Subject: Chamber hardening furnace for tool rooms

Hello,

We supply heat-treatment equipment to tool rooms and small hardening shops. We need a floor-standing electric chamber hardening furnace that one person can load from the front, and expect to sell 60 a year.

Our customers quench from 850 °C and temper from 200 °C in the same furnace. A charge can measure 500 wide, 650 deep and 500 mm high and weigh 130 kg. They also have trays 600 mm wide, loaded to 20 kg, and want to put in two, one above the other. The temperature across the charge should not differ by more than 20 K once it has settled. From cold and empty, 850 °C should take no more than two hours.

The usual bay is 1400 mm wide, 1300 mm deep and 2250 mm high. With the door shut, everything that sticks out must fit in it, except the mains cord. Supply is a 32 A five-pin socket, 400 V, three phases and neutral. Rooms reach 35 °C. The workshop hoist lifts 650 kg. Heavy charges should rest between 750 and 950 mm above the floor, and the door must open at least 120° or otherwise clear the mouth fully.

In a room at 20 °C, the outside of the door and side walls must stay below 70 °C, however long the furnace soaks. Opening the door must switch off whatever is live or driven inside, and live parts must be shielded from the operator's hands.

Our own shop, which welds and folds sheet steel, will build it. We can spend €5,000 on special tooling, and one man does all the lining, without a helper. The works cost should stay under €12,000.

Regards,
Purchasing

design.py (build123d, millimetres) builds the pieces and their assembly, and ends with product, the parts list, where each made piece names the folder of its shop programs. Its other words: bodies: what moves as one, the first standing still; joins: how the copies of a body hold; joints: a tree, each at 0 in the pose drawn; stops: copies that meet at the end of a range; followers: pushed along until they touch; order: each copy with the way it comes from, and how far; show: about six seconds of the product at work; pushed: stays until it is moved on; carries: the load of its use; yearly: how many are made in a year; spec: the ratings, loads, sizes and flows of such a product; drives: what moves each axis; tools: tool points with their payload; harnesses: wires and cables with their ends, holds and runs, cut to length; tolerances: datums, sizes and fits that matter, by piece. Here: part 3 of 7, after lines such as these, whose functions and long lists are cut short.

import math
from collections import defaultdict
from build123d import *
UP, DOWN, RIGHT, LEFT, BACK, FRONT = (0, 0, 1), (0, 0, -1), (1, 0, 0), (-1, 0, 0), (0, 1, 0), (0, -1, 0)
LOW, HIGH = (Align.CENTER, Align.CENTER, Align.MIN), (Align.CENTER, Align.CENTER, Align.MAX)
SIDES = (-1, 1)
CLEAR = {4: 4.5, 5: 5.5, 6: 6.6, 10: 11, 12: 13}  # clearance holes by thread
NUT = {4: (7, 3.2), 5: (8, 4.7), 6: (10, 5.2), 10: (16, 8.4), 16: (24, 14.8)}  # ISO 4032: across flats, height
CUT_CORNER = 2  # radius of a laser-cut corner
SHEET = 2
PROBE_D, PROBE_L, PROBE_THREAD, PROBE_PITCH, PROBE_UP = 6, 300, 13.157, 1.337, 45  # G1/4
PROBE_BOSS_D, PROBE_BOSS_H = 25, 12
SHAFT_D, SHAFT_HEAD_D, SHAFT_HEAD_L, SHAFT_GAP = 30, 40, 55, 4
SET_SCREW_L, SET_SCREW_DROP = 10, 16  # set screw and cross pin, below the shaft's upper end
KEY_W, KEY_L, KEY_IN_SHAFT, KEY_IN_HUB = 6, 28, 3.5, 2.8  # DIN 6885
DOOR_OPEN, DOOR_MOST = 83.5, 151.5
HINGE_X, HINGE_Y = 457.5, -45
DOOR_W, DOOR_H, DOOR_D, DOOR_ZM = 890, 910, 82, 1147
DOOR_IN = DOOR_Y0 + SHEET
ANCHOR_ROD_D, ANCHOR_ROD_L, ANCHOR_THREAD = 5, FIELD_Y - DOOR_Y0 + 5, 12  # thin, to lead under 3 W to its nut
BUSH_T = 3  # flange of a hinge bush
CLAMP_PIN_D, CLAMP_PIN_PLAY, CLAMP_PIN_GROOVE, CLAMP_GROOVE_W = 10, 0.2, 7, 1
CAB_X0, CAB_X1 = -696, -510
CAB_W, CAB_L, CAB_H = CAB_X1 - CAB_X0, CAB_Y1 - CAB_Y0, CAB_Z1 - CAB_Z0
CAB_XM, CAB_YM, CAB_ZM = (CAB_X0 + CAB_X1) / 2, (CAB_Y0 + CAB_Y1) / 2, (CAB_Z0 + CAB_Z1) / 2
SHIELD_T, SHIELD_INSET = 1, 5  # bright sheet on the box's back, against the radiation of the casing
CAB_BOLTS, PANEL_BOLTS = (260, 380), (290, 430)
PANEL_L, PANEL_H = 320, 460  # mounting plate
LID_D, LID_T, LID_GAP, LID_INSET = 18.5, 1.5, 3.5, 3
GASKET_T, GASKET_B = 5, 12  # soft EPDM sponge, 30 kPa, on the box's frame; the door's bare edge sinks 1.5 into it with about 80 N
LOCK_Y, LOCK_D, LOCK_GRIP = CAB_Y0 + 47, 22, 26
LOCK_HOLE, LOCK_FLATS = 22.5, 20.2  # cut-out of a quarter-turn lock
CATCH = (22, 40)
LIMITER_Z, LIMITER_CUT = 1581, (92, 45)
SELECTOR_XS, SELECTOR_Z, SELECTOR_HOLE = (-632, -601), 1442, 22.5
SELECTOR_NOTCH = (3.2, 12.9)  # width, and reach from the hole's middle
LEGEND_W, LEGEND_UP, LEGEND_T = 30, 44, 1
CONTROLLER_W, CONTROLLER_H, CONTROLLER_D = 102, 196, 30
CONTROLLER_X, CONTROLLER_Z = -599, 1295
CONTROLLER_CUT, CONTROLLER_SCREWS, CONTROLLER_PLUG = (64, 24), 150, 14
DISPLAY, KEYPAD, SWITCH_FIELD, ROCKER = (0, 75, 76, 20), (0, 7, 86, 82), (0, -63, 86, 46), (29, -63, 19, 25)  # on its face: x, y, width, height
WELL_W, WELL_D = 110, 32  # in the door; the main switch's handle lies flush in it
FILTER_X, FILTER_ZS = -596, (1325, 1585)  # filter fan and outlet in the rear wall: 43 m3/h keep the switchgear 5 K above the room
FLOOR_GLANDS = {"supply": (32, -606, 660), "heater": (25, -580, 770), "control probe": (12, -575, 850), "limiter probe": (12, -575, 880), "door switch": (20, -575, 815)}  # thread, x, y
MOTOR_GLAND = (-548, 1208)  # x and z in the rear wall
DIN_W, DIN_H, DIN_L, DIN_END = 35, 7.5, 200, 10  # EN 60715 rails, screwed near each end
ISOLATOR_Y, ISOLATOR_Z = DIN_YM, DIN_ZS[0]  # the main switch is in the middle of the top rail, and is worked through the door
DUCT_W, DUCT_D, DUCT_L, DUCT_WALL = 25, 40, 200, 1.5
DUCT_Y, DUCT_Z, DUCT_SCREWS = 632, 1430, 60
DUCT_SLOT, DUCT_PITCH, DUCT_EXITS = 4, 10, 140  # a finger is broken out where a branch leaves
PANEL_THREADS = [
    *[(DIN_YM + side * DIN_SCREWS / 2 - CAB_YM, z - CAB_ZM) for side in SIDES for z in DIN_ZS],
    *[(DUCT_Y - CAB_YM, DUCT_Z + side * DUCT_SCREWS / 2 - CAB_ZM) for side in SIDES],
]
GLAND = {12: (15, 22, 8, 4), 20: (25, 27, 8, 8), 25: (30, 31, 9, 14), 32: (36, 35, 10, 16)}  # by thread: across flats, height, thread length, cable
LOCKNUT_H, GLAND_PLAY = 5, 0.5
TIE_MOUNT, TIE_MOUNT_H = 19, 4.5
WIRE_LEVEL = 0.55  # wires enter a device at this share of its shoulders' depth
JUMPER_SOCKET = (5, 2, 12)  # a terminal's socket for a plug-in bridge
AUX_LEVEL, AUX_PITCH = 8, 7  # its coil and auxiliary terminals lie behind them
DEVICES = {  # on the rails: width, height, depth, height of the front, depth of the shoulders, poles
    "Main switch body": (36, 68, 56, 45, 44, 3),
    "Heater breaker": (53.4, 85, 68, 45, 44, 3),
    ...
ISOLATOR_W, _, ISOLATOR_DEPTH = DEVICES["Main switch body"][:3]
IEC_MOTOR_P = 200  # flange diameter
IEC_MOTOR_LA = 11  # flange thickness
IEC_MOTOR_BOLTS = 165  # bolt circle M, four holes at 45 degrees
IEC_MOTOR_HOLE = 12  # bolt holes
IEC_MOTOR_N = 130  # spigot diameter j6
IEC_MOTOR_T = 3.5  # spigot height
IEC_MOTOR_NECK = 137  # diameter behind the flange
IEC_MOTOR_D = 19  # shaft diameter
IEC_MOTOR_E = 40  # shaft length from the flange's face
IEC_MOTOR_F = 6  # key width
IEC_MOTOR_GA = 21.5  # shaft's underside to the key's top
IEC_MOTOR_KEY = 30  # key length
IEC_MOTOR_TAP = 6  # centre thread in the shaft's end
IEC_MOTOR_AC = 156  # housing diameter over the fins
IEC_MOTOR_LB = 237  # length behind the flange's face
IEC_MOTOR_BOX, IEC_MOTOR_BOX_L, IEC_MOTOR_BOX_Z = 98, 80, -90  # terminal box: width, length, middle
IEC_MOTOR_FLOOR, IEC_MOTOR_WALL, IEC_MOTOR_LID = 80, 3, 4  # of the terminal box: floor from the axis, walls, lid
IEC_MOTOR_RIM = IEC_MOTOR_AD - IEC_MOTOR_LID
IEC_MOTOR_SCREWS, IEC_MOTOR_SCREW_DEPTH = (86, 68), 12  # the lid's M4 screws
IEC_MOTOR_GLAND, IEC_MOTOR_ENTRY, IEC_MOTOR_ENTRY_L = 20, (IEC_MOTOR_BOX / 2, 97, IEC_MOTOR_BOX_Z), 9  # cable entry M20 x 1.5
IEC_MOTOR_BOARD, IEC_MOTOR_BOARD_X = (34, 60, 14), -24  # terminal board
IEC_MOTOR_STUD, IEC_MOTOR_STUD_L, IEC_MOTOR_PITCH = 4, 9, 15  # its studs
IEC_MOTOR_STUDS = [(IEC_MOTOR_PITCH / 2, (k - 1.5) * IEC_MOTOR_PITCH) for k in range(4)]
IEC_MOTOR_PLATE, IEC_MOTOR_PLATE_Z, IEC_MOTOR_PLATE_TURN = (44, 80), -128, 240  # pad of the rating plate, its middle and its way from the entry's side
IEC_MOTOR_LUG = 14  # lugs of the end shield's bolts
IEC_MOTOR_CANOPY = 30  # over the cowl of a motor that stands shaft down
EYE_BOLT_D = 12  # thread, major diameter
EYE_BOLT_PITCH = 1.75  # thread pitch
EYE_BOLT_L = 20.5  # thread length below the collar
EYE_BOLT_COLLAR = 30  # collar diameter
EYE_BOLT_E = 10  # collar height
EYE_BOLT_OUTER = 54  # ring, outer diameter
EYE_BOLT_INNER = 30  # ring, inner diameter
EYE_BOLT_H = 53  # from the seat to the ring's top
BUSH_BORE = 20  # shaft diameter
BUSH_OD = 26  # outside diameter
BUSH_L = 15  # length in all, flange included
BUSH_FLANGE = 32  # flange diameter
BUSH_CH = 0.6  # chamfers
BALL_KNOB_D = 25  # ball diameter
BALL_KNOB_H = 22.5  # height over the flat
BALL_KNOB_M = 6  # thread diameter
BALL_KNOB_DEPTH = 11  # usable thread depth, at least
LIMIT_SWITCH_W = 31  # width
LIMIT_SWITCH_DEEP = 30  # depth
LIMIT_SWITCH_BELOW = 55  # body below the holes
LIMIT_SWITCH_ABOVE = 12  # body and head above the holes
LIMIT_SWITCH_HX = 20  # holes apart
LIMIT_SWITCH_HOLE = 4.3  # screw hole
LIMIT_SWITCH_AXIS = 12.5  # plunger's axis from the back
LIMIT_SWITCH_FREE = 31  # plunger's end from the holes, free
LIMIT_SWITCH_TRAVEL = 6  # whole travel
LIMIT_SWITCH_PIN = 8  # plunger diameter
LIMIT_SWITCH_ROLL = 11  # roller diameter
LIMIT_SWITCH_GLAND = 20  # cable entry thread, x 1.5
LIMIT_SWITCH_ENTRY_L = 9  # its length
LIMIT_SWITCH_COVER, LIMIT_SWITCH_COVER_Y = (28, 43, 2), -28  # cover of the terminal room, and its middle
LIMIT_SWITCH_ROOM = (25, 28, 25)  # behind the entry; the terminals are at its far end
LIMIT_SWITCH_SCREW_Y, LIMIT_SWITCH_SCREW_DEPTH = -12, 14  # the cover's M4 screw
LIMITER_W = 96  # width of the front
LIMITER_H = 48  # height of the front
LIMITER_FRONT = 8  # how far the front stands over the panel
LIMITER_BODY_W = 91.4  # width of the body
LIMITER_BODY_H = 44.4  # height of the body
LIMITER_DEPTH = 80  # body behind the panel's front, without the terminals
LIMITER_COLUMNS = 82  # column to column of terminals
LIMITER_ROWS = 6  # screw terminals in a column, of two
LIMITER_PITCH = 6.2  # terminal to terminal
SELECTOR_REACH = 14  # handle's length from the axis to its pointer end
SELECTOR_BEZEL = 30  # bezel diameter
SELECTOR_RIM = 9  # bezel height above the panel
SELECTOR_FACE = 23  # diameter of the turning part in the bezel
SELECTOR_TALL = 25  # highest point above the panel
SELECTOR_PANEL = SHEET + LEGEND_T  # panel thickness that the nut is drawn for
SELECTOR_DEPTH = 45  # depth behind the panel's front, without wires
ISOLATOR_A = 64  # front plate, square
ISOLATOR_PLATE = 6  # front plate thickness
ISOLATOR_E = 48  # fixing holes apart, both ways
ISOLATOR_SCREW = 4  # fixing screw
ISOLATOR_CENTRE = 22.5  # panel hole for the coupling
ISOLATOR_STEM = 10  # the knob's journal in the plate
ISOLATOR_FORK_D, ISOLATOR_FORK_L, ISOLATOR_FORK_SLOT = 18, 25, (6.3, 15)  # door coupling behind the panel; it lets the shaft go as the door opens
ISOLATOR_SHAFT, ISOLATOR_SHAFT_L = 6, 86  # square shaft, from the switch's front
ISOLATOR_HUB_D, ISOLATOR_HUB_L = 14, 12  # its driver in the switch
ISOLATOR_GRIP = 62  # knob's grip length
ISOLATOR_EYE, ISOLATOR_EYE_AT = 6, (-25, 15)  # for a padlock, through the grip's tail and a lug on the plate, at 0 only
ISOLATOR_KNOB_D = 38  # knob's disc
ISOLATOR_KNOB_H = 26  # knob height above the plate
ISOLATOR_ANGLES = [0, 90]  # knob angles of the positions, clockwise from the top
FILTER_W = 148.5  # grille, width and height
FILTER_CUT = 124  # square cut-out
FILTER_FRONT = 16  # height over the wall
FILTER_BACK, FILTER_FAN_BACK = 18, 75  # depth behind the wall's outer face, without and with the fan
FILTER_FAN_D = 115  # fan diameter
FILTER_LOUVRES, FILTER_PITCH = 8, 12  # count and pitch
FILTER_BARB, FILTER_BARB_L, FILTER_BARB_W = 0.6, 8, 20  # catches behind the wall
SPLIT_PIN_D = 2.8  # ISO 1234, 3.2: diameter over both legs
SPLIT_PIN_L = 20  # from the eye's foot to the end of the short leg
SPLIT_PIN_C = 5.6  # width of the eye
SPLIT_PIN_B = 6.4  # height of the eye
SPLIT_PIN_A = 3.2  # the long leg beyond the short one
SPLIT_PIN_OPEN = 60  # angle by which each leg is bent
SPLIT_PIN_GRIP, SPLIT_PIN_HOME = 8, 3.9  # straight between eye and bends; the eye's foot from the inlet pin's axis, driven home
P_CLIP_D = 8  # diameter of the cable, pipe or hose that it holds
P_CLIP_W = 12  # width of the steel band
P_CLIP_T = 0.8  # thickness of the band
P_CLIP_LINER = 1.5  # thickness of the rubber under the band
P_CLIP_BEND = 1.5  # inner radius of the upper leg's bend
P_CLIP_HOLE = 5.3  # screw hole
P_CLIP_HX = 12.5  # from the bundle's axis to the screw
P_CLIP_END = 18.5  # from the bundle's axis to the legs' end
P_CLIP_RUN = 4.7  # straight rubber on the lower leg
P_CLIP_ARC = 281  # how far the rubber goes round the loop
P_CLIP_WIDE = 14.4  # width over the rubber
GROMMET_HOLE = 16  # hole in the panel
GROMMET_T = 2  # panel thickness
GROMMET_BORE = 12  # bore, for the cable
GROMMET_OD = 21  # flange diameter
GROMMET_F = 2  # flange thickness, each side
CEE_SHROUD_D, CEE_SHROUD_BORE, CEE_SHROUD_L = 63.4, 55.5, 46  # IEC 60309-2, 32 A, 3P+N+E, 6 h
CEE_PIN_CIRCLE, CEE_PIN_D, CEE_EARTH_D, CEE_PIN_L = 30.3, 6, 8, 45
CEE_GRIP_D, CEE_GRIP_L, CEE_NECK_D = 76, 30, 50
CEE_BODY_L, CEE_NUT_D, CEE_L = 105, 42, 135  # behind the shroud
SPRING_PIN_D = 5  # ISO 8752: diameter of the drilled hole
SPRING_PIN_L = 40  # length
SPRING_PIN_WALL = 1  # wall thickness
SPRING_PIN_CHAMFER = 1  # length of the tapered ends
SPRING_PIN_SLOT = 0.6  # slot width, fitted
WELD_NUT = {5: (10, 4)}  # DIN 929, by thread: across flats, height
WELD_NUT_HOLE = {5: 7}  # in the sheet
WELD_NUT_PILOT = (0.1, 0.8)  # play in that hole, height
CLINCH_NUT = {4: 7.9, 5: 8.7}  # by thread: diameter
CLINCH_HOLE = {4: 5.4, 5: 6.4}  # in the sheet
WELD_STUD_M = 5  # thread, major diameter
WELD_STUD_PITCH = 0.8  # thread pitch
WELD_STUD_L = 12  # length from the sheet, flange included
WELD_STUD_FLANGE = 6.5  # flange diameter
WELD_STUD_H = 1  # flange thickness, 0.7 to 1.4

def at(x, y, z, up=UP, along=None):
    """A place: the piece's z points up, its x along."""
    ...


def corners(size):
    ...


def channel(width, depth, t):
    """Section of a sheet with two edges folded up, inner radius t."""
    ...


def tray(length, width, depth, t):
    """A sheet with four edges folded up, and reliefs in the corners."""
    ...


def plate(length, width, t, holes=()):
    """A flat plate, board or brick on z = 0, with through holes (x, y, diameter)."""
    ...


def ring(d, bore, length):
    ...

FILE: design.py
# ---- Control box


def make_control_box_shell():
    """Front, wall side and rear in one sheet. The origin is the middle of the face toward the furnace."""

    def front(x, z):
        return at(x - CAB_X1, -CAB_L / 2, z - CAB_ZM, FRONT)

    def rear(x, z):
        return at(x - CAB_X1, CAB_L / 2, z - CAB_ZM, BACK)

    with BuildPart() as shell:
        extrude(Plane((0, 0, 0), x_dir=BACK, z_dir=UP) * channel(CAB_L, CAB_W, SHEET), amount=CAB_H / 2, both=True)
        with Locations(front(CAB_XM, LIMITER_Z)):
            Box(*LIMITER_CUT, SHEET, align=HIGH, mode=Mode.SUBTRACT)  # IEC 61554, 96 x 48
        with Locations(*[front(x, SELECTOR_Z) for x in SELECTOR_XS]):
            Hole(SELECTOR_HOLE / 2, SHEET)  # IEC 60947-5-1, with its notch
            Box(*SELECTOR_NOTCH, SHEET, align=(Align.CENTER, Align.MIN, Align.MAX), mode=Mode.SUBTRACT)
        with Locations(front(CONTROLLER_X, CONTROLLER_Z)):
            Box(*CONTROLLER_CUT, SHEET, align=HIGH, mode=Mode.SUBTRACT)
            with GridLocations(0, CONTROLLER_SCREWS, 1, 2):
                Hole(CLEAR[4] / 2, SHEET)
        with Locations(*[rear(FILTER_X, z) for z in FILTER_ZS]):
            Box(FILTER_CUT, FILTER_CUT, SHEET, align=HIGH, mode=Mode.SUBTRACT)
        with Locations(rear(*MOTOR_GLAND)):
            Hole((IEC_MOTOR_GLAND + GLAND_PLAY) / 2, SHEET)
        with Locations(at(0, 0, 0, RIGHT)):
            with GridLocations(*CAB_BOLTS, 2, 2):
                Hole(CLEAR[6] / 2, SHEET)
    return shell.part


def make_heat_shield():
    with BuildPart() as shield:
        with BuildSketch():
            RectangleRounded(CAB_L - 2 * SHIELD_INSET, CAB_H - 2 * SHIELD_INSET, SHIELD_INSET)
        extrude(amount=SHIELD_T)
        with GridLocations(*CAB_BOLTS, 2, 2):
            Hole(CLEAR[6] / 2)
    return shield.part


def make_control_box_top():
    with BuildPart() as end:
        with BuildSketch() as outline:
            with Locations((-SHEET, 0)):
                Rectangle(CAB_W - SHEET, CAB_L - 2 * SHEET, align=(Align.MAX, Align.CENTER))
            fillet(outline.vertices().group_by(Axis.X)[-1], SHEET)
        extrude(amount=SHEET)
    return end.part


def make_control_box_floor():
    with BuildPart() as end:
        add(make_control_box_top())
        for d, x, y in FLOOR_GLANDS.values():
            with Locations((x - CAB_X1, y - CAB_YM)):
                Hole((d + GLAND_PLAY) / 2)
    return end.part


def make_control_box_door():
    with BuildPart() as lid:
        add(tray(CAB_L - 2 * LID_INSET, CAB_H - 2 * LID_INSET, LID_D, LID_T))
        with BuildSketch():
            with Locations((LOCK_Y - CAB_YM, 0)):
                Circle(LOCK_HOLE / 2)
                Rectangle(LOCK_FLATS, LOCK_FLATS, mode=Mode.INTERSECT)
            with Locations((ISOLATOR_Y - CAB_YM, ISOLATOR_Z - CAB_ZM)):
                RectangleRounded(WELL_W - 2 * LID_T, WELL_W - 2 * LID_T, CUT_CORNER)
        extrude(amount=LID_T, mode=Mode.SUBTRACT)
    return lid.part


def make_handle_well():
    with BuildPart() as well:
        add(tray(WELL_W, WELL_W, WELL_D, LID_T))
        Hole(ISOLATOR_CENTRE / 2)
        with GridLocations(ISOLATOR_E, ISOLATOR_E, 2, 2):
            Hole(CLINCH_HOLE[ISOLATOR_SCREW] / 2)
    return well.part


def sealing_frame(inset, t):
    """A flat frame round the box's opening."""
    with BuildPart() as frame:
        with BuildSketch():
            Rectangle(CAB_L - 2 * inset, CAB_H - 2 * inset)
            RectangleRounded(CAB_L - 2 * GASKET_B, CAB_H - 2 * GASKET_B, CUT_CORNER, mode=Mode.SUBTRACT)
        extrude(amount=t)
    return frame.part


def make_control_box_frame():
    return sealing_frame(SHEET, SHEET)


def make_control_box_gasket():
    return sealing_frame(0, GASKET_T)


def make_lock_catch():
    return plate(*CATCH, SHEET)


def make_mounting_plate():
    bolts = [(u, v, CLEAR[6]) for u, v in corners(PANEL_BOLTS)]
    return plate(PANEL_L, PANEL_H, SHEET, bolts + [(u, v, CLINCH_HOLE[5]) for u, v in PANEL_THREADS])


# ---- Bought units


def make_iec_motor_housing():
    front, back = -0.19 * IEC_MOTOR_AC - IEC_MOTOR_LA, -IEC_MOTOR_LB + 0.4 * IEC_MOTOR_AC  # the finned part
    with BuildPart() as housing:
        with BuildSketch(Plane.XY.offset(front)):
            Circle(IEC_MOTOR_AC * 0.44)
            with PolarLocations(IEC_MOTOR_AC * 0.45, 36):
                Rectangle(IEC_MOTOR_AC * 0.1, IEC_MOTOR_AC * 0.018)
            Circle(IEC_MOTOR_AC / 2, mode=Mode.INTERSECT)
        extrude(amount=back - front)
        with Locations((0, 0, front)):
            Cylinder(IEC_MOTOR_AC * 0.48, IEC_MOTOR_AC * 0.12, align=HIGH)  # front shield
            Cylinder(IEC_MOTOR_NECK / 2, -front, align=LOW)
        with Locations((0, 0, -IEC_MOTOR_LA / 2)):
            Cylinder(IEC_MOTOR_P / 2, IEC_MOTOR_LA)
        with Locations((0, 0, IEC_MOTOR_T / 2)):
            Cylinder(IEC_MOTOR_N / 2, IEC_MOTOR_T)
        with PolarLocations(IEC_MOTOR_BOLTS / 2, 4, 45):
            Cylinder(IEC_MOTOR_HOLE / 2, 2 * IEC_MOTOR_LA, mode=Mode.SUBTRACT)
        with Locations((0, 0, front)):
            with PolarLocations(IEC_MOTOR_AC * 0.47, 4, IEC_MOTOR_PLATE_TURN + 45):
                Cylinder(IEC_MOTOR_LUG / 2, IEC_MOTOR_AC * 0.12, align=HIGH)
                with Locations((0, 0, -IEC_MOTOR_AC * 0.12 - NUT[5][1])):
                    add(hexagon(*NUT[5]))
        with Locations(Rot(0, 0, IEC_MOTOR_PLATE_TURN) * at(IEC_MOTOR_AC / 2 + 0.5, 0, IEC_MOTOR_PLATE_Z, RIGHT)):
            Box(*IEC_MOTOR_PLATE, IEC_MOTOR_AC * 0.1, align=HIGH)
        rim = Plane(at(0, IEC_MOTOR_RIM, IEC_MOTOR_BOX_Z, BACK))
        with BuildSketch(rim):  # terminal box
            RectangleRounded(IEC_MOTOR_BOX, IEC_MOTOR_BOX_L, 2 * IEC_MOTOR_WALL)
        extrude(amount=IEC_MOTOR_AC * 0.4 - IEC_MOTOR_RIM)
        with BuildSketch(rim):
            Rectangle(IEC_MOTOR_BOX - 2 * IEC_MOTOR_WALL, IEC_MOTOR_BOX_L - 2 * IEC_MOTOR_WALL)
            with GridLocations(*IEC_MOTOR_SCREWS, 2, 2):
                Circle(5, mode=Mode.SUBTRACT)
            with Locations((IEC_MOTOR_BOX / 2, 0)):
                Rectangle(2 * IEC_MOTOR_ENTRY_L, IEC_MOTOR_GLAND + 2 * IEC_MOTOR_WALL, mode=Mode.SUBTRACT)
        extrude(amount=IEC_MOTOR_FLOOR - IEC_MOTOR_RIM, mode=Mode.SUBTRACT)
        with Locations(rim):
            with GridLocations(*IEC_MOTOR_SCREWS, 2, 2):
                Hole(4 / 2, IEC_MOTOR_SCREW_DEPTH)  # M4
        with Locations(at(*IEC_MOTOR_ENTRY, RIGHT)):
            Hole(IEC_MOTOR_GLAND / 2, IEC_MOTOR_ENTRY_L)
        Cylinder(IEC_MOTOR_D / 2 + 0.1, 3 * IEC_MOTOR_LB, mode=Mode.SUBTRACT)
    return housing.part


def make_iec_motor_terminals():
    with BuildPart() as board:
        Box(*IEC_MOTOR_BOARD, align=HIGH)
        fillet(board.edges().filter_by(Axis.Z), 5)
        with Locations(*IEC_MOTOR_STUDS, *[(-x, y) for x, y in IEC_MOTOR_STUDS[:3]]):
            Cylinder(IEC_MOTOR_STUD / 2, IEC_MOTOR_STUD_L, align=LOW)
        with BuildSketch():  # the links that join W2, U2 and V2 in star
            with Locations((-IEC_MOTOR_PITCH / 2, -IEC_MOTOR_PITCH / 2)):
                SlotCenterToCenter(2 * IEC_MOTOR_PITCH, 9, rotation=90)
        extrude(amount=1)
        with Locations(*[(-x, y, 1) for x, y in IEC_MOTOR_STUDS[:3]]):
            add(hexagon(*NUT[IEC_MOTOR_STUD]))
    return board.part


def make_iec_motor_lid():
    with BuildPart() as lid:
        with BuildSketch():
            RectangleRounded(IEC_MOTOR_BOX + 2, IEC_MOTOR_BOX_L + 2, 2 * IEC_MOTOR_WALL + 1)
        extrude(amount=IEC_MOTOR_LID)
        fillet(lid.edges().group_by(Axis.Z)[-1], IEC_MOTOR_LID / 2)
        with GridLocations(*IEC_MOTOR_SCREWS, 2, 2):
            Hole(CLEAR[4] / 2)
    return lid.part


def make_iec_motor_cowl():
    with BuildPart() as cowl:
        with Locations((0, 0, -IEC_MOTOR_LB)):
            Cylinder(IEC_MOTOR_AC / 2, IEC_MOTOR_AC * 0.4, align=LOW)
        fillet(cowl.edges().group_by(Axis.Z)[0], IEC_MOTOR_AC * 0.05)
        with Locations((0, 0, 3 - IEC_MOTOR_LB)):
            Cylinder(IEC_MOTOR_AC * 0.47, IEC_MOTOR_AC, align=LOW, mode=Mode.SUBTRACT)
        with BuildSketch(Plane.XY.offset(-IEC_MOTOR_LB)):
            for k in (0.36, 0.3, 0.24, 0.18, 0.12):
                Circle(IEC_MOTOR_AC * (k + 0.018))
                Circle(IEC_MOTOR_AC * (k - 0.018), mode=Mode.SUBTRACT)
            with PolarLocations(0, 3):
                Rectangle(IEC_MOTOR_AC, IEC_MOTOR_AC * 0.04, mode=Mode.SUBTRACT)  # spokes
        extrude(amount=4, mode=Mode.SUBTRACT)  # air grille
        with Locations((0, 0, -IEC_MOTOR_LB - IEC_MOTOR_CANOPY)):
            Cylinder(IEC_MOTOR_AC / 2, 1.5, align=LOW)  # canopy
            with PolarLocations(IEC_MOTOR_AC * 0.415, 3):
                Cylinder(4, IEC_MOTOR_CANOPY, align=LOW)
    return cowl.part


def make_iec_motor_shaft():
    with BuildPart() as shaft:
        with Locations((0, 0, IEC_MOTOR_E)):
            Cylinder(IEC_MOTOR_D / 2, IEC_MOTOR_E + IEC_MOTOR_LB - 0.1 * IEC_MOTOR_AC, align=HIGH)
        chamfer(shaft.edges().group_by(Axis.Z)[-1], IEC_MOTOR_D * 0.05)
        with Locations((0, IEC_MOTOR_GA - IEC_MOTOR_D / 2, IEC_MOTOR_E / 2)):
            Box(IEC_MOTOR_F, IEC_MOTOR_D / 2, IEC_MOTOR_KEY, align=(Align.CENTER, Align.MAX, Align.CENTER))  # key
        with Locations((0, 0, IEC_MOTOR_E)):
            Cylinder(IEC_MOTOR_TAP / 2, 4 * IEC_MOTOR_TAP, mode=Mode.SUBTRACT)
        with Locations(at(0, 0, SHAFT_GAP + SET_SCREW_DROP, RIGHT)):
            Hole(SPRING_PIN_D / 2)  # drilled with the fan shaft in place
        with Locations((0, 0, -IEC_MOTOR_LB + 0.2 * IEC_MOTOR_AC)):
            Cylinder(IEC_MOTOR_AC * 0.1, IEC_MOTOR_AC * 0.16)  # fan
            with PolarLocations(IEC_MOTOR_AC * 0.22, 7):
                Box(IEC_MOTOR_AC * 0.28, 3, IEC_MOTOR_AC * 0.16)
    return shaft.part


def make_eye_bolt():
    wire = (EYE_BOLT_OUTER - EYE_BOLT_INNER) / 2
    middle = EYE_BOLT_H - EYE_BOLT_OUTER / 2
    with BuildPart() as bolt:
        Cylinder(EYE_BOLT_D / 2, EYE_BOLT_L, align=HIGH)
        chamfer(bolt.faces().sort_by(Axis.Z)[0].edges(), EYE_BOLT_PITCH * 0.6)
        # the collar rises as a cone into the ring
        Cylinder(EYE_BOLT_COLLAR / 2, 0.45 * EYE_BOLT_E, align=LOW)
        with Locations((0, 0, 0.45 * EYE_BOLT_E)):
            Cone(0.49 * EYE_BOLT_COLLAR, 0.28 * wire, 0.55 * EYE_BOLT_E, align=LOW)
        with Locations(Location((0, 0, middle), (90, 0, 0))):
            Torus(EYE_BOLT_OUTER / 2 - wire / 2, wire / 2)
    return bolt.part


def make_hinge_bush():
    with BuildPart() as bush:
        with Locations((0, 0, BUSH_T - BUSH_L)):
            Cylinder(BUSH_OD / 2, BUSH_L, align=LOW)
        Cylinder(BUSH_FLANGE / 2, BUSH_T, align=LOW)
        Cylinder(BUSH_BORE / 2, 3 * BUSH_L, mode=Mode.SUBTRACT)
        rims = bush.edges().filter_by(GeomType.CIRCLE).group_by(Axis.Z)
        chamfer(rims[0] + rims[-1], BUSH_CH)
    return bush.part


def make_ball_knob():
    with BuildPart() as ball:
        with Locations((0, 0, BALL_KNOB_H - BALL_KNOB_D / 2)):
            Sphere(BALL_KNOB_D / 2)
        with Locations((0, 0, -BALL_KNOB_D)):
            Cylinder(BALL_KNOB_D, BALL_KNOB_D, align=LOW, mode=Mode.SUBTRACT)  # the flat
        Cylinder(BALL_KNOB_M / 2, BALL_KNOB_DEPTH + 1, align=LOW, mode=Mode.SUBTRACT)
        chamfer(ball.edges().group_by(Axis.Z)[0].sort_by(SortBy.RADIUS)[0], 0.08 * BALL_KNOB_M)
    return ball.part


def make_limit_switch_body():
    with BuildPart() as body:
        with Locations((0, -LIMIT_SWITCH_BELOW, 0)):
            Box(LIMIT_SWITCH_W, LIMIT_SWITCH_BELOW + LIMIT_SWITCH_ABOVE, LIMIT_SWITCH_DEEP, align=(Align.CENTER, Align.MIN, Align.MIN))
        fillet(body.edges().filter_by(Axis.Z), 2)
        with GridLocations(LIMIT_SWITCH_HX, 1, 2, 1):
            Cylinder(LIMIT_SWITCH_HOLE / 2, 3 * LIMIT_SWITCH_DEEP, mode=Mode.SUBTRACT)
        with Locations(Location((0, -LIMIT_SWITCH_BELOW, LIMIT_SWITCH_DEEP / 2), (90, 0, 0))):
            Cylinder(LIMIT_SWITCH_GLAND / 2, 2 * LIMIT_SWITCH_ENTRY_L, mode=Mode.SUBTRACT)
        with Locations(Location((0, LIMIT_SWITCH_ABOVE, LIMIT_SWITCH_AXIS), (90, 0, 0))):
            Cylinder(LIMIT_SWITCH_PIN / 2 + 0.1, 2 * (LIMIT_SWITCH_TRAVEL + 9), mode=Mode.SUBTRACT)
        with Locations((0, LIMIT_SWITCH_COVER_Y, LIMIT_SWITCH_DEEP)):
            Box(*LIMIT_SWITCH_COVER, align=HIGH, mode=Mode.SUBTRACT)
        with Locations((0, LIMIT_SWITCH_ENTRY_L - LIMIT_SWITCH_BELOW, LIMIT_SWITCH_DEEP)):
            Box(*LIMIT_SWITCH_ROOM, align=(Align.CENTER, Align.MIN, Align.MAX), mode=Mode.SUBTRACT)
        with Locations((0, LIMIT_SWITCH_SCREW_Y, LIMIT_SWITCH_DEEP)):
            Hole(4 / 2, LIMIT_SWITCH_SCREW_DEPTH)  # M4
    return body.part


def make_limit_switch_cover():
    width, length, t = LIMIT_SWITCH_COVER
    return plate(width - 0.4, length - 0.4, t, [(0, LIMIT_SWITCH_SCREW_Y - LIMIT_SWITCH_COVER_Y, CLEAR[4])])


def make_limit_switch_plunger():
    end = LIMIT_SWITCH_FREE - LIMIT_SWITCH_ROLL * 0.6
    with BuildPart() as plunger:
        with Locations(Location((0, end, LIMIT_SWITCH_AXIS), (90, 0, 0))):
            Cylinder(LIMIT_SWITCH_PIN / 2, end - LIMIT_SWITCH_ABOVE + 8, align=LOW)
        with Locations((0, LIMIT_SWITCH_FREE - LIMIT_SWITCH_ROLL / 2, LIMIT_SWITCH_AXIS)):
            Cylinder(LIMIT_SWITCH_ROLL / 2, 4)
    return plunger.part


def make_limiter_case():
    key = 0.15 * min(LIMITER_W, LIMITER_H)
    with BuildPart() as case:
        with Locations((0, 0, LIMITER_FRONT / 2)):
            Box(LIMITER_W, LIMITER_H, LIMITER_FRONT)
        chamfer(case.edges().group_by(Axis.Z)[-1], 1.5)
        with Locations((0, 0.13 * LIMITER_H, LIMITER_FRONT)):
            Box(0.86 * LIMITER_W, 0.64 * LIMITER_H, 1.2, mode=Mode.SUBTRACT)  # window
        with Locations((0, -0.35 * LIMITER_H, LIMITER_FRONT)):
            with GridLocations(0.21 * LIMITER_W, 0, 4, 1):
                Box(1.1 * key, 0.7 * key, 1.2)  # keys: set, shift, down, up
        with Locations((0, 0, -LIMITER_DEPTH / 2)):
            Box(LIMITER_BODY_W, LIMITER_BODY_H, LIMITER_DEPTH)
        for side in SIDES:
            with Locations((side * (LIMITER_BODY_W / 2 - 5), 0, -LIMITER_DEPTH)):
                Box(10, LIMITER_ROWS * LIMITER_PITCH, 10, mode=Mode.SUBTRACT)
                with GridLocations(0, LIMITER_PITCH, 1, LIMITER_ROWS + 1):
                    Box(10, 0.9, 10)  # ribs between the terminals
        with Locations((0, 0, -LIMITER_DEPTH - 5)):
            Box(LIMITER_BODY_W, LIMITER_BODY_H, 10, mode=Mode.SUBTRACT)
        with Locations((0, 0, 5 - LIMITER_DEPTH)):
            with GridLocations(LIMITER_COLUMNS, LIMITER_PITCH, 2, LIMITER_ROWS):
                Cylinder(2.5, 3, align=HIGH)  # terminal screws
    return case.part


def make_limiter_clamp():
    with BuildPart() as clamp:
        with Locations((0, 0, -SHEET - 5)):
            Box(LIMITER_BODY_W + 3.4, LIMITER_BODY_H + 3.4, 10)
        with Locations((0, 0, -SHEET - 19)):
            Box(0.5 * LIMITER_BODY_W, LIMITER_BODY_H + 2.8, 18)  # tongues that catch on the body
        with Locations((0, 0, -SHEET - 15)):
            Box(LIMITER_BODY_W + 0.2, LIMITER_BODY_H + 0.2, 40, mode=Mode.SUBTRACT)
    return clamp.part


def make_selector_head():
    with BuildPart() as head:
        with Locations((0, 0, SELECTOR_RIM / 2)):
            Cylinder(SELECTOR_BEZEL / 2, SELECTOR_RIM)
        chamfer(head.edges().group_by(Axis.Z)[-1], 1.5)
        with Locations((0, 0, -8)):
            Cylinder(11, 16)  # M22 barrel through the panel
        with Locations((0, 11.5, -0.4 * SELECTOR_PANEL)):
            Box(3, 2.4, 0.8 * SELECTOR_PANEL)  # lug that sits in the hole's notch
        with Locations((0, 0, SELECTOR_RIM / 2 + 1)):
            Cylinder(SELECTOR_FACE / 2 + 0.15, SELECTOR_RIM - 2, mode=Mode.SUBTRACT)  # pocket for the turning part
        with Locations((0, 0, -9)):
            Cylinder(8, 14, mode=Mode.SUBTRACT)
    return head.part


def make_selector_nut():
    with BuildPart() as nut:
        with Locations((0, 0, -SELECTOR_PANEL - 2.5)):
            Cylinder(14.3, 5)
            Cylinder(11, 5, mode=Mode.SUBTRACT)
            with PolarLocations(14.6, 12):
                Cylinder(1.2, 5, mode=Mode.SUBTRACT)  # grips for the ring spanner
    return nut.part


def make_selector_handle():
    with BuildPart() as handle:
        with Locations((0, 0, SELECTOR_RIM / 2 + 1.25)):
            Cylinder(SELECTOR_FACE / 2, SELECTOR_RIM - 1.5)
        with BuildSketch(Plane.XY.offset(SELECTOR_RIM + 0.3)):
            with Locations((0, (SELECTOR_REACH - 13) / 2)):
                RectangleRounded(8, SELECTOR_REACH + 13, 3.5)
        extrude(amount=SELECTOR_TALL - SELECTOR_RIM - 0.3, taper=3)
        fillet(handle.edges().group_by(Axis.Z)[-1], 0.8)
        with Locations((0, SELECTOR_REACH / 2 + 1, SELECTOR_TALL)):
            Box(1.6, SELECTOR_REACH - 5, 1, mode=Mode.SUBTRACT)  # pointer line
    return handle.part


def make_selector_contacts():
    deep = SELECTOR_DEPTH - 20
    with BuildPart() as block:
        with Locations((0, 0, -16)):
            Box(30, 34, 8)  # carrier, clamped on the barrel
        with Locations((0, 0, -14)):
            Cylinder(11.05, 4, mode=Mode.SUBTRACT)
        with Locations((0, 0, -20 - deep / 2)):
            Box(9.8, 40, deep)
        with Locations((0, 0, -SELECTOR_DEPTH)):
            with GridLocations(0, 30, 1, 2):
                Cylinder(3.3, 8, mode=Mode.SUBTRACT)
        with Locations((0, 0, -SELECTOR_DEPTH + 3)):
            with GridLocations(0, 30, 1, 2):
                Cylinder(2.9, 2)  # terminal screws
                with Locations((0, 0, -1)):
                    Box(5, 0.8, 1.2, mode=Mode.SUBTRACT)
        with Locations((0, 0, -SELECTOR_DEPTH + 8)):
            with GridLocations(0, 40, 1, 2):
                Box(5, 8, 4, mode=Mode.SUBTRACT)  # wire entries
    return block.part

def make_isolator_plate():
    with BuildPart() as plate:
        with Locations((0, 0, ISOLATOR_PLATE / 2)):
            Box(ISOLATOR_A, ISOLATOR_A, ISOLATOR_PLATE)
        fillet(plate.edges().filter_by(Axis.Z), 3)
        fillet(plate.edges().group_by(Axis.Z)[-1], 1)
        with Locations((0, 0, ISOLATOR_PLATE)):
            Cylinder(ISOLATOR_KNOB_D / 2 + 0.5, 3, mode=Mode.SUBTRACT)  # the knob's seat
            for a in ISOLATOR_ANGLES:  # a mark for each position
                with Locations(Location((0, 0, 0), (0, 0, -a))):
                    with Locations((0, ISOLATOR_KNOB_D / 2 + 2.8, 0)):
                        Box(1, 3, 0.8, mode=Mode.SUBTRACT)
        Cylinder(ISOLATOR_STEM / 2 + 0.1, 4 * ISOLATOR_PLATE, mode=Mode.SUBTRACT)
        with GridLocations(ISOLATOR_E, ISOLATOR_E, 2, 2):
            Cylinder(ISOLATOR_SCREW / 2 + 0.1, 4 * ISOLATOR_PLATE, mode=Mode.SUBTRACT)
            with Locations((0, 0, ISOLATOR_PLATE)):
                Cylinder(ISOLATOR_SCREW + 0.1, 5, mode=Mode.SUBTRACT)
        with BuildSketch(Plane.YZ.offset(6)):  # padlock lug
            with Locations(ISOLATOR_EYE_AT):
                Circle(5.5)
                Rectangle(11, ISOLATOR_EYE_AT[1] - ISOLATOR_PLATE, align=(Align.CENTER, Align.MAX))
                Circle(ISOLATOR_EYE / 2, mode=Mode.SUBTRACT)
        extrude(amount=4)
    return plate.part


def make_isolator_body():
    with BuildPart() as body:
        add(make_rail_device("Main switch body"))
        with Locations((0, 0, ISOLATOR_DEPTH)):
            Hole(ISOLATOR_HUB_D / 2 + 0.1, ISOLATOR_HUB_L + 0.2)
    return body.part


def make_isolator_shaft():
    with BuildPart() as shaft:
        Box(ISOLATOR_SHAFT, ISOLATOR_SHAFT, ISOLATOR_SHAFT_L, align=LOW)
        chamfer(shaft.edges().group_by(Axis.Z)[-1], ISOLATOR_SHAFT / 4)
        Cylinder(ISOLATOR_HUB_D / 2, ISOLATOR_HUB_L, align=HIGH)
    return shaft.part


def make_isolator_knob():
    with BuildPart() as knob:
        with Locations((0, 0, ISOLATOR_PLATE + 1)):
            Cylinder(ISOLATOR_KNOB_D / 2, 4.6)
        with BuildSketch(Plane.XY.offset(ISOLATOR_PLATE + 3)):
            SlotOverall(ISOLATOR_GRIP, 0.27 * ISOLATOR_KNOB_D, rotation=90)
        extrude(amount=ISOLATOR_KNOB_H - 3, taper=3)
        fillet(knob.edges().group_by(Axis.Z)[-1], 1)
        with Locations((0, 0.3 * ISOLATOR_GRIP, ISOLATOR_PLATE + ISOLATOR_KNOB_H)):
            Box(1.2, 0.3 * ISOLATOR_GRIP, 0.8, mode=Mode.SUBTRACT)  # pointer line
        with Locations(at(0, *ISOLATOR_EYE_AT, RIGHT)):
            Hole(ISOLATOR_EYE / 2)
        Cylinder(ISOLATOR_STEM / 2, 2 * ISOLATOR_PLATE)
        with Locations((0, 0, -ISOLATOR_FORK_L)):
            Cylinder(ISOLATOR_FORK_D / 2, ISOLATOR_FORK_L - 0.2, align=LOW)
            Box(ISOLATOR_CENTRE, *ISOLATOR_FORK_SLOT, align=LOW, mode=Mode.SUBTRACT)
            Cone(ISOLATOR_SHAFT + 1, 1, ISOLATOR_SHAFT, align=LOW, mode=Mode.SUBTRACT)  # leads the shaft in
    return knob.part


def make_outlet_filter():
    """Grille and mat; it seats on the wall's outer face at z = 0."""
    with BuildPart() as grille:
        Box(FILTER_W, FILTER_W, FILTER_FRONT, align=LOW)
        chamfer(grille.edges().group_by(Axis.Z)[-1], 0.4 * FILTER_FRONT)
        Box(FILTER_CUT - 1, FILTER_CUT - 1, FILTER_BACK, align=HIGH)
        with BuildSketch(Plane.XZ):
            barb, root = FILTER_CUT / 2 + FILTER_BARB, (FILTER_CUT - 1) / 2
            Polygon((-barb, -SHEET), (-root, -SHEET - FILTER_BARB_L), (root, -SHEET - FILTER_BARB_L), (barb, -SHEET), align=None)
        extrude(amount=FILTER_BARB_W / 2, both=True)
        with Locations((0, 0, FILTER_FRONT)):
            with GridLocations(0, FILTER_PITCH, 1, FILTER_LOUVRES):
                Box(0.85 * FILTER_CUT, FILTER_PITCH / 2, FILTER_FRONT, mode=Mode.SUBTRACT)
    return grille.part


def make_filter_fan():
    with BuildPart() as fan:
        add(make_outlet_filter())
        Box(FILTER_CUT - 1, FILTER_CUT - 1, FILTER_FAN_BACK, align=HIGH)
        with Locations((0, 0, -FILTER_FAN_BACK)):
            Cylinder(FILTER_FAN_D / 2, FILTER_FAN_BACK - FILTER_BACK, align=LOW, mode=Mode.SUBTRACT)
            Cylinder(FILTER_FAN_D / 5, FILTER_FAN_BACK - FILTER_BACK, align=LOW)  # motor
    return fan.part


def make_split_pin():
    """As fitted: the eye stands on z = 0, and the legs are bent apart behind an inlet pin."""
    gap = 0.01 * SPLIT_PIN_D  # half the play between the legs
    r, h = (SPLIT_PIN_C - SPLIT_PIN_D) / 2 + gap, SPLIT_PIN_B - SPLIT_PIN_C / 2  # inside of the eye, and its centre
    r_foot = (h * h + gap * gap - r * r) / (2 * (r - gap))
    x, z = (r_foot + gap) * r / (r_foot + r), r_foot * h / (r_foot + r)
    bend, turn = SPLIT_PIN_D, math.radians(SPLIT_PIN_OPEN)
    with BuildPart() as pin:
        for side, length in ((1, SPLIT_PIN_L + SPLIT_PIN_A), (-1, SPLIT_PIN_L)):
            with BuildSketch(mode=Mode.PRIVATE) as section:  # half-round wire, the flat inside
                Circle(SPLIT_PIN_D / 2)
                with Locations((side * (gap - SPLIT_PIN_D), 0)):
                    Rectangle(2 * SPLIT_PIN_D, 2 * SPLIT_PIN_D, mode=Mode.SUBTRACT)
            x_bent, z_bent = side * (gap + bend - bend * math.cos(turn)), -SPLIT_PIN_GRIP - bend * math.sin(turn)
            tail = length - SPLIT_PIN_GRIP - bend * turn
            with BuildLine(Plane.XZ) as leg:
                Line((side * gap, 0), (side * gap, -SPLIT_PIN_GRIP))
                TangentArc((side * gap, -SPLIT_PIN_GRIP), (x_bent, z_bent), tangent=(0, -1))
                Line((x_bent, z_bent), (x_bent + side * tail * math.sin(turn), z_bent - tail * math.cos(turn)))
            sweep(section.sketch, path=leg.line)
        with BuildLine(Plane.XZ) as eye_line:
            foot = TangentArc((-gap, 0), (-x, z), tangent=(0, 1))
            eye = TangentArc((-x, z), (x, z), tangent=foot % 1)
            TangentArc((x, z), (gap, 0), tangent=eye % 1)
        sweep(section.sketch, path=eye_line.line)
    return pin.part


def make_p_clip_band():
    r, b = P_CLIP_D / 2 + P_CLIP_LINER + P_CLIP_T / 2, P_CLIP_BEND + P_CLIP_T / 2  # to the middle of the band: the loop, the upper leg's bend
    zl, zu = r + P_CLIP_T / 2, 1.5 * P_CLIP_T + 0.2
    fall = math.asin((zl - zu - b) / (r + b))
    xb = (r + b) * math.cos(fall)
    deg = math.degrees(fall)
    with BuildPart() as band:
        with BuildLine(Plane.XZ) as path:
            Line((P_CLIP_END, P_CLIP_T / 2), (0, P_CLIP_T / 2))
            CenterArc((0, zl), r, -90, -270 - deg)
            CenterArc((xb, zu + b), b, 180 - deg, 90 + deg)
            Line((xb, zu), (P_CLIP_END, zu))
        with BuildSketch(Plane(origin=(P_CLIP_END, 0, P_CLIP_T / 2), x_dir=(0, 1, 0), z_dir=(-1, 0, 0))):
            Rectangle(P_CLIP_W, P_CLIP_T)
        sweep(path=path.line)
        with Locations((P_CLIP_HX, 0)):
            Cylinder(P_CLIP_HOLE / 2, 10, mode=Mode.SUBTRACT)
        fillet(band.edges().filter_by(Axis.Z).group_by(Axis.X)[-1], 0.4 * P_CLIP_W)  # the legs' rounded ends
    return band.part


def make_p_clip_liner():
    r = P_CLIP_D / 2 + P_CLIP_LINER  # the band's inside
    zl = r + P_CLIP_T
    with BuildPart() as liner:
        with BuildSketch(Plane.YZ) as channel:  # a channel that grips the band's edges
            with Locations((0, (P_CLIP_T + P_CLIP_LINER - 0.8) / 2)):
                Rectangle(P_CLIP_WIDE, P_CLIP_T + P_CLIP_LINER + 0.8)
            with Locations((0, P_CLIP_T / 2)):
                Rectangle(P_CLIP_W + 0.1, P_CLIP_T + 0.1, mode=Mode.SUBTRACT)
            with Locations((0, -0.5)):
                Rectangle(P_CLIP_W - 4, 1.2, mode=Mode.SUBTRACT)
        extrude(amount=P_CLIP_RUN)
        revolve(channel.sketch, axis=Axis((0, 0, zl), (0, 1, 0)), revolution_arc=P_CLIP_ARC)
        split(bisect_by=Plane.XY)  # the screw presses the lips flat on the face below
    return liner.part


def make_grommet():
    with BuildPart() as grommet:
        with Locations((0, 0, GROMMET_F / 2), (0, 0, -GROMMET_T - GROMMET_F / 2)):
            Cylinder(GROMMET_OD / 2, GROMMET_F)
        fillet(grommet.edges(), 0.4 * GROMMET_F)
        Cylinder(GROMMET_HOLE / 2, GROMMET_T, align=HIGH)  # the groove that the panel sits in
        Hole(GROMMET_BORE / 2)
        fillet(grommet.edges().filter_by(GeomType.CIRCLE).filter_by(lambda e: abs(e.radius - GROMMET_BORE / 2) < 0.01), 0.2 * GROMMET_F)
    return grommet.part


def make_weld_stud():
    with BuildPart() as stud:
        Cylinder(WELD_STUD_FLANGE / 2, WELD_STUD_H, align=LOW)
        chamfer(stud.edges().group_by(Axis.Z)[-1], 0.25 * WELD_STUD_H)
        Cylinder(WELD_STUD_M / 2 - 0.33 * WELD_STUD_PITCH, 2, align=LOW)  # plain neck, where the rolled thread runs out
        with Locations((0, 0, 2)):
            Cylinder(WELD_STUD_M / 2, WELD_STUD_L - 2, align=LOW)  # the thread, at its major diameter
        chamfer(stud.edges().group_by(Axis.Z)[-1], 0.6 * WELD_STUD_PITCH)
    return stud.part


def make_temperature_probe():
    with BuildPart() as probe:
        Cylinder(PROBE_D / 2, PROBE_L, align=HIGH)
        Cylinder(PROBE_THREAD / 2, PROBE_BOSS_H, align=HIGH)
        with BuildSketch():
            RegularPolygon(17 / 2, 6, major_radius=False)
        extrude(amount=7)
        Cylinder(3.75, PROBE_UP, align=LOW)  # the cable's spring
    return probe.part


def make_controller_case():
    with BuildPart() as case:
        with BuildSketch():
            RectangleRounded(CONTROLLER_W, CONTROLLER_H, 5)
        extrude(amount=CONTROLLER_D)
        fillet(case.edges().group_by(Axis.Z)[-1], 2)
        for x, y, w, h in (DISPLAY, KEYPAD, SWITCH_FIELD):
            with Locations((x, y, CONTROLLER_D)):
                Box(w, h, 1, align=HIGH, mode=Mode.SUBTRACT)
        Box(CONTROLLER_CUT[0] - 4, CONTROLLER_CUT[1] - 4, CONTROLLER_PLUG, align=HIGH)  # terminals, inside the box
        with GridLocations(0, CONTROLLER_SCREWS, 1, 2):
            Hole(4 / 2, 8)  # M4 inserts
    return case.part


def make_controller_display():
    return plate(*DISPLAY[2:], 1)


def make_controller_keypad():
    with BuildPart() as keypad:
        Box(*KEYPAD[2:], 1, align=LOW)
        with BuildSketch():
            with GridLocations(19, 18, 4, 4):
                RectangleRounded(13, 11, 2)
        extrude(amount=1.6)
    return keypad.part


def make_controller_switch_field():
    return plate(*SWITCH_FIELD[2:], 1)


def make_controller_rocker():
    with BuildPart() as rocker:
        Box(*ROCKER[2:], 2, align=LOW)
        with BuildSketch(Plane.YZ):
            Polygon((-8, 2), (8, 2), (8, 6), (0, 3.5), (-8, 3), align=None)
        extrude(amount=5.5, both=True)
    return rocker.part


def make_legend_plate():
    with BuildPart() as legend:
        with BuildSketch():
            with Locations((0, (LEGEND_UP - LEGEND_W / 2) / 2)):
                RectangleRounded(LEGEND_W, LEGEND_UP + LEGEND_W / 2, 2)
            Circle(SELECTOR_HOLE / 2, mode=Mode.SUBTRACT)
            Rectangle(*SELECTOR_NOTCH, align=(Align.CENTER, Align.MIN), mode=Mode.SUBTRACT)
        extrude(amount=LEGEND_T)
        with Locations((0, LEGEND_UP - 14)):
            Box(LEGEND_W - 3, 25, 2 * LEGEND_T, align=LOW)
    return legend.part


def make_box_hinge_pin_half():
    with BuildPart() as half:
        Cylinder(5, 25, align=HIGH)
        Cylinder(2.5, 18, align=LOW)
        with Locations((1, -6)):
            Box(9, 6, 25, align=(Align.MIN, Align.MIN, Align.MAX))  # weld wing
    return half.part


def make_box_hinge_socket_half():
    with BuildPart() as half:
        Cylinder(5, 25, align=LOW)
        with Locations((LID_GAP / 2 - GASKET_T, -6 - LID_INSET)):
            Box(9, 6 + LID_INSET, 25, align=(Align.MAX, Align.MIN, Align.MIN))  # weld wing
        Cylinder(2.55, 20, align=LOW, mode=Mode.SUBTRACT)
    return half.part


def make_box_lock_housing():
    with BuildPart() as housing:
        Cylinder(14, 4, align=LOW)
        chamfer(housing.edges().sort_by(Axis.Z)[-1], 1.5)
        with BuildSketch():
            Circle(LOCK_D / 2)
            Rectangle(LOCK_D - 2, LOCK_D - 2, mode=Mode.INTERSECT)
        extrude(amount=-LOCK_GRIP + 0.2)
        Hole(7.05)
    return housing.part


def make_box_lock_nut():
    return hexagon(27, LOCKNUT_H, LOCK_D)


def make_box_lock_tongue():
    with BuildPart() as tongue:
        Cylinder(7, LOCK_GRIP + 4, align=HIGH)
        Box(7, 7, 4, align=LOW)  # square for the key
        with BuildPart() as blade:
            with BuildSketch(Plane.XY.offset(-LOCK_GRIP)):
                SlotCenterPoint((12, 0), (24, 0), 18)
            extrude(amount=-4)
            face = blade.faces().sort_by(Axis.Z)[-1]
            chamfer(face.edges(), 6, 3, reference=face)  # draws the door in
    return tongue.part


def make_din_rail(length):
    with BuildPart() as rail:
        with BuildSketch(Plane.YZ):
            with Locations((0, DIN_H)):
                Rectangle(DIN_W, 1, align=(Align.CENTER, Align.MAX))
                Rectangle(27, DIN_H, align=(Align.CENTER, Align.MAX))
                Rectangle(25, DIN_H - 1, align=(Align.CENTER, Align.MAX), mode=Mode.SUBTRACT)
        extrude(amount=length / 2, both=True)
        with GridLocations(length - 2 * DIN_END, 0, 2, 1):
            Hole(CLEAR[6] / 2)
    return rail.part


def make_rail_device(name):
    """A device on a rail that runs along x and whose face is z = 0; wires enter at +y and -y."""
    width, height, depth, nose, shoulder, poles = DEVICES[name]
    with BuildPart() as device:
        Box(width, height, shoulder, align=LOW)
        Box(width, nose, depth, align=LOW)
        Box(width, height, 5.5, align=HIGH)
        Box(width, DIN_W - 3, 5.5, align=HIGH, mode=Mode.SUBTRACT)
        Box(width, DIN_W + 0.2, 1.2, align=HIGH, mode=Mode.SUBTRACT)
        if poles:
            with Locations((0, 0, WIRE_LEVEL * shoulder)):
                with GridLocations(width / poles, height, poles, 2):
                    Box(0.65 * width / poles, 12, 8, mode=Mode.SUBTRACT)  # wire entries
            with Locations((0, 0, shoulder)):
                with GridLocations(width / poles, (height + nose) / 2, poles, 2):
                    Hole(min(0.3 * width / poles, 3), 4)  # wells of the screws
        if "contactor" in name or name == "Motor breaker":
            with Locations((0, 0, AUX_LEVEL)):
                with GridLocations(AUX_PITCH, height, 2, 2):
                    Box(5, 12, 5, mode=Mode.SUBTRACT)
        if "breaker" in name:
            with Locations((0, -4, depth)):
                Box(width - 6, 8, 7, align=LOW)  # toggle
        if name in ("Power terminal", "Neutral terminal"):
            with Locations((0, 0, depth)):
                Box(*JUMPER_SOCKET, align=HIGH, mode=Mode.SUBTRACT)
    return device.part


def make_wiring_duct():
    """Along y, open toward +z."""
    with BuildPart() as duct:
        Box(DUCT_W, DUCT_L, DUCT_D, align=LOW)
        with Locations((0, 0, DUCT_WALL)):
            Box(DUCT_W - 2 * DUCT_WALL, DUCT_L, DUCT_D, align=LOW, mode=Mode.SUBTRACT)
        with Locations((0, 0, DUCT_D - 4)):
            with GridLocations(DUCT_W, 0, 2, 1):
                Box(1.2, DUCT_L, 2, mode=Mode.SUBTRACT)  # the cover snaps into these grooves
        with Locations((0, 0, 5)):
            with GridLocations(0, DUCT_PITCH, 1, DUCT_L // DUCT_PITCH):
                Box(DUCT_W, DUCT_SLOT, DUCT_D, align=LOW, mode=Mode.SUBTRACT)
            with GridLocations(0, DUCT_EXITS, 1, 2):
                Box(DUCT_W, DUCT_PITCH, DUCT_D, align=LOW, mode=Mode.SUBTRACT)
        with GridLocations(0, DUCT_SCREWS, 1, 2):
            Hole(CLEAR[5] / 2)
    return duct.part


def make_duct_cover():
    with BuildPart() as cover:
        with Locations((0, 0, DUCT_WALL)):
            Box(DUCT_W + 2.4, DUCT_L, DUCT_WALL + 4.8, align=HIGH)
        Box(DUCT_W, DUCT_L, 3, align=HIGH, mode=Mode.SUBTRACT)
        Box(DUCT_W - 1, DUCT_L, 5, align=HIGH, mode=Mode.SUBTRACT)
    return cover.part


def make_tie_mount():
    """The bundle runs along y, over the bridge."""
    with BuildPart() as mount:
        Box(TIE_MOUNT, TIE_MOUNT, 1.5, align=LOW)
        Box(6, 10, TIE_MOUNT_H, align=LOW)
        with Locations((0, 0, 1.5)):
            Box(6, 6, 1.8, align=LOW, mode=Mode.SUBTRACT)
    return mount.part


def make_clinch_nut(d):
    with BuildPart() as nut:
        Cylinder(CLINCH_NUT[d] / 2, 2, align=LOW)
        Cylinder(CLINCH_HOLE[d] / 2, 0.9, align=HIGH)
        Hole(d / 2)
    return nut.part


def make_mains_plug():
    """The pins point to +z; the cable leaves at z = -CEE_L."""
    with BuildPart() as plug:
        with BuildSketch(Plane.XZ):
            Polygon((0, 0), (0, -CEE_L), (CEE_NUT_D / 2, -CEE_L), (CEE_NUT_D / 2, -CEE_BODY_L), (CEE_NECK_D / 2, -CEE_BODY_L), (CEE_GRIP_D / 2, -CEE_GRIP_L), (CEE_GRIP_D / 2, 0), align=None)
        revolve(axis=Axis.Z)
        fillet(plug.edges().filter_by(GeomType.CIRCLE).sort_by(Axis.Z)[0], 6)
        add(ring(CEE_SHROUD_D, CEE_SHROUD_BORE, CEE_SHROUD_L))
        with Locations((CEE_SHROUD_D / 2, 0)):
            Cylinder(3, CEE_SHROUD_L, align=LOW)  # key
        with PolarLocations(CEE_PIN_CIRCLE / 2, 5):
            Cylinder(CEE_PIN_D / 2, CEE_PIN_L, align=LOW)
        with Locations((CEE_PIN_CIRCLE / 2, 0)):
            Cylinder(CEE_EARTH_D / 2, CEE_PIN_L, align=LOW)
    return plug.part


def make_impeller_key():
    with BuildPart() as key:
        with BuildSketch():
            SlotOverall(KEY_L, KEY_W)
        extrude(amount=KEY_W)
    return key.part


# ---- Standard parts


def hexagon(flats, height, bore=0):
    with BuildPart() as nut:
        Cylinder(flats / math.sqrt(3) + 0.01, height, align=LOW)
        chamfer(nut.edges().filter_by(GeomType.CIRCLE), 0.06 * flats)
        with BuildSketch():
            RegularPolygon(flats / 2, 6, major_radius=False)
        extrude(amount=height, mode=Mode.INTERSECT)
        if bore:
            Hole(bore / 2)
    return nut.part


def make_nut(d):
    return hexagon(*NUT[d], d)


def make_weld_nut(d):
    with BuildPart() as nut:
        add(hexagon(*WELD_NUT[d]))
        Cylinder((WELD_NUT_HOLE[d] - WELD_NUT_PILOT[0]) / 2, WELD_NUT_PILOT[1], align=HIGH)
        Hole(d / 2)
    return nut.part


def make_dome_nut():
    with BuildPart() as nut:
        add(hexagon(NUT[ANCHOR_ROD_D][0], 4))  # DIN 1587
        Cylinder(3.8, 10, align=LOW)
        fillet(nut.edges().sort_by(Axis.Z)[-1], 3.6)
        Cylinder(ANCHOR_ROD_D / 2, 6, align=LOW, mode=Mode.SUBTRACT)
    return nut.part


def make_hexagon_bolt(d, length):
    flats, head = {6: (10, 4), 10: (16, 6.4)}[d]
    with BuildPart() as bolt:
        Cylinder(d / 2, length, align=HIGH)
        chamfer(bolt.edges().sort_by(Axis.Z)[0], 0.6)
        add(hexagon(flats, head))
    return bolt.part


def make_socket_screw(d, length, head_d, head_h, crown, key):
    """A cap or button screw; with no head, a set screw."""
    with BuildPart() as screw:
        Cylinder(d / 2, length, align=HIGH)
        chamfer(screw.edges().sort_by(Axis.Z)[0], 0.5)
        if head_h:
            Cylinder(head_d / 2, head_h, align=LOW)
            fillet(screw.edges().sort_by(Axis.Z)[-1], crown)
        with BuildSketch(Plane.XY.offset(head_h)):
            RegularPolygon(key / 2, 6, major_radius=False)
        extrude(amount=-0.6 * key, mode=Mode.SUBTRACT)
    return screw.part


def make_button_screw(length):
    return make_socket_screw(5, length, 9.5, 2.75, 2.3, 3)  # ISO 7380, M5


def make_pan_screw(d, length):
    with BuildPart() as screw:
        Cylinder(d / 2, length, align=HIGH)
        chamfer(screw.edges().sort_by(Axis.Z)[0], 0.5)
        Cylinder(d, 3.1, align=LOW)
        fillet(screw.edges().sort_by(Axis.Z)[-1], 1.7)
        with Locations((0, 0, 3.1)):
            Box(d, 0.8, 2, align=HIGH, mode=Mode.SUBTRACT)
            Box(0.8, d, 2, align=HIGH, mode=Mode.SUBTRACT)
    return screw.part


def make_spring_pin():
    with BuildPart() as pin:
        with Locations((0, 0, -SPRING_PIN_L / 2)):
            Cylinder(SPRING_PIN_D / 2, SPRING_PIN_L)
            chamfer(pin.edges().filter_by(GeomType.CIRCLE), SPRING_PIN_CHAMFER, 0.5 * SPRING_PIN_WALL)
            Cylinder(SPRING_PIN_D / 2 - SPRING_PIN_WALL, SPRING_PIN_L, mode=Mode.SUBTRACT)
        with Locations((0, -SPRING_PIN_D / 2, -SPRING_PIN_L / 2)):
            Box(SPRING_PIN_SLOT, SPRING_PIN_D, SPRING_PIN_L, mode=Mode.SUBTRACT)
    return pin.part


def make_e_clip():
    with BuildPart() as clip:
        with BuildSketch():
            Circle(CLAMP_PIN_GROOVE)
            Circle(CLAMP_PIN_GROOVE / 2, mode=Mode.SUBTRACT)
            Rectangle(CLAMP_PIN_GROOVE, 0.85 * CLAMP_PIN_GROOVE, align=(Align.MIN, Align.CENTER), mode=Mode.SUBTRACT)
        extrude(amount=0.9)
    return clip.part


def make_gland(d):
    """Drawn tightened on its cable; the thread points to -z."""
    flats, height, thread, cable = GLAND[d]
    with BuildPart() as gland:
        Cylinder(0.47 * flats, height, align=LOW)
        fillet(gland.edges().sort_by(Axis.Z)[-1], 0.18 * flats)
        add(hexagon(flats, 0.22 * height))
        with Locations((0, 0, 0.3 * height)):
            add(hexagon(flats, 0.36 * height))
        Cylinder(d / 2, thread, align=HIGH)
        Hole(cable / 2)
    return gland.part


def make_gland_nut(d):
    return hexagon(GLAND[d][0] + 2, LOCKNUT_H, d)


# ---- Places

DOOR = Pos(HINGE_X, HINGE_Y) * Rot(0, 0, DOOR_OPEN) * Pos(-HINGE_X, -HINGE_Y)
DOOR_BED = DOOR * at(0, DOOR_IN, DOOR_ZM, BACK, LEFT)  # the inside of the pan
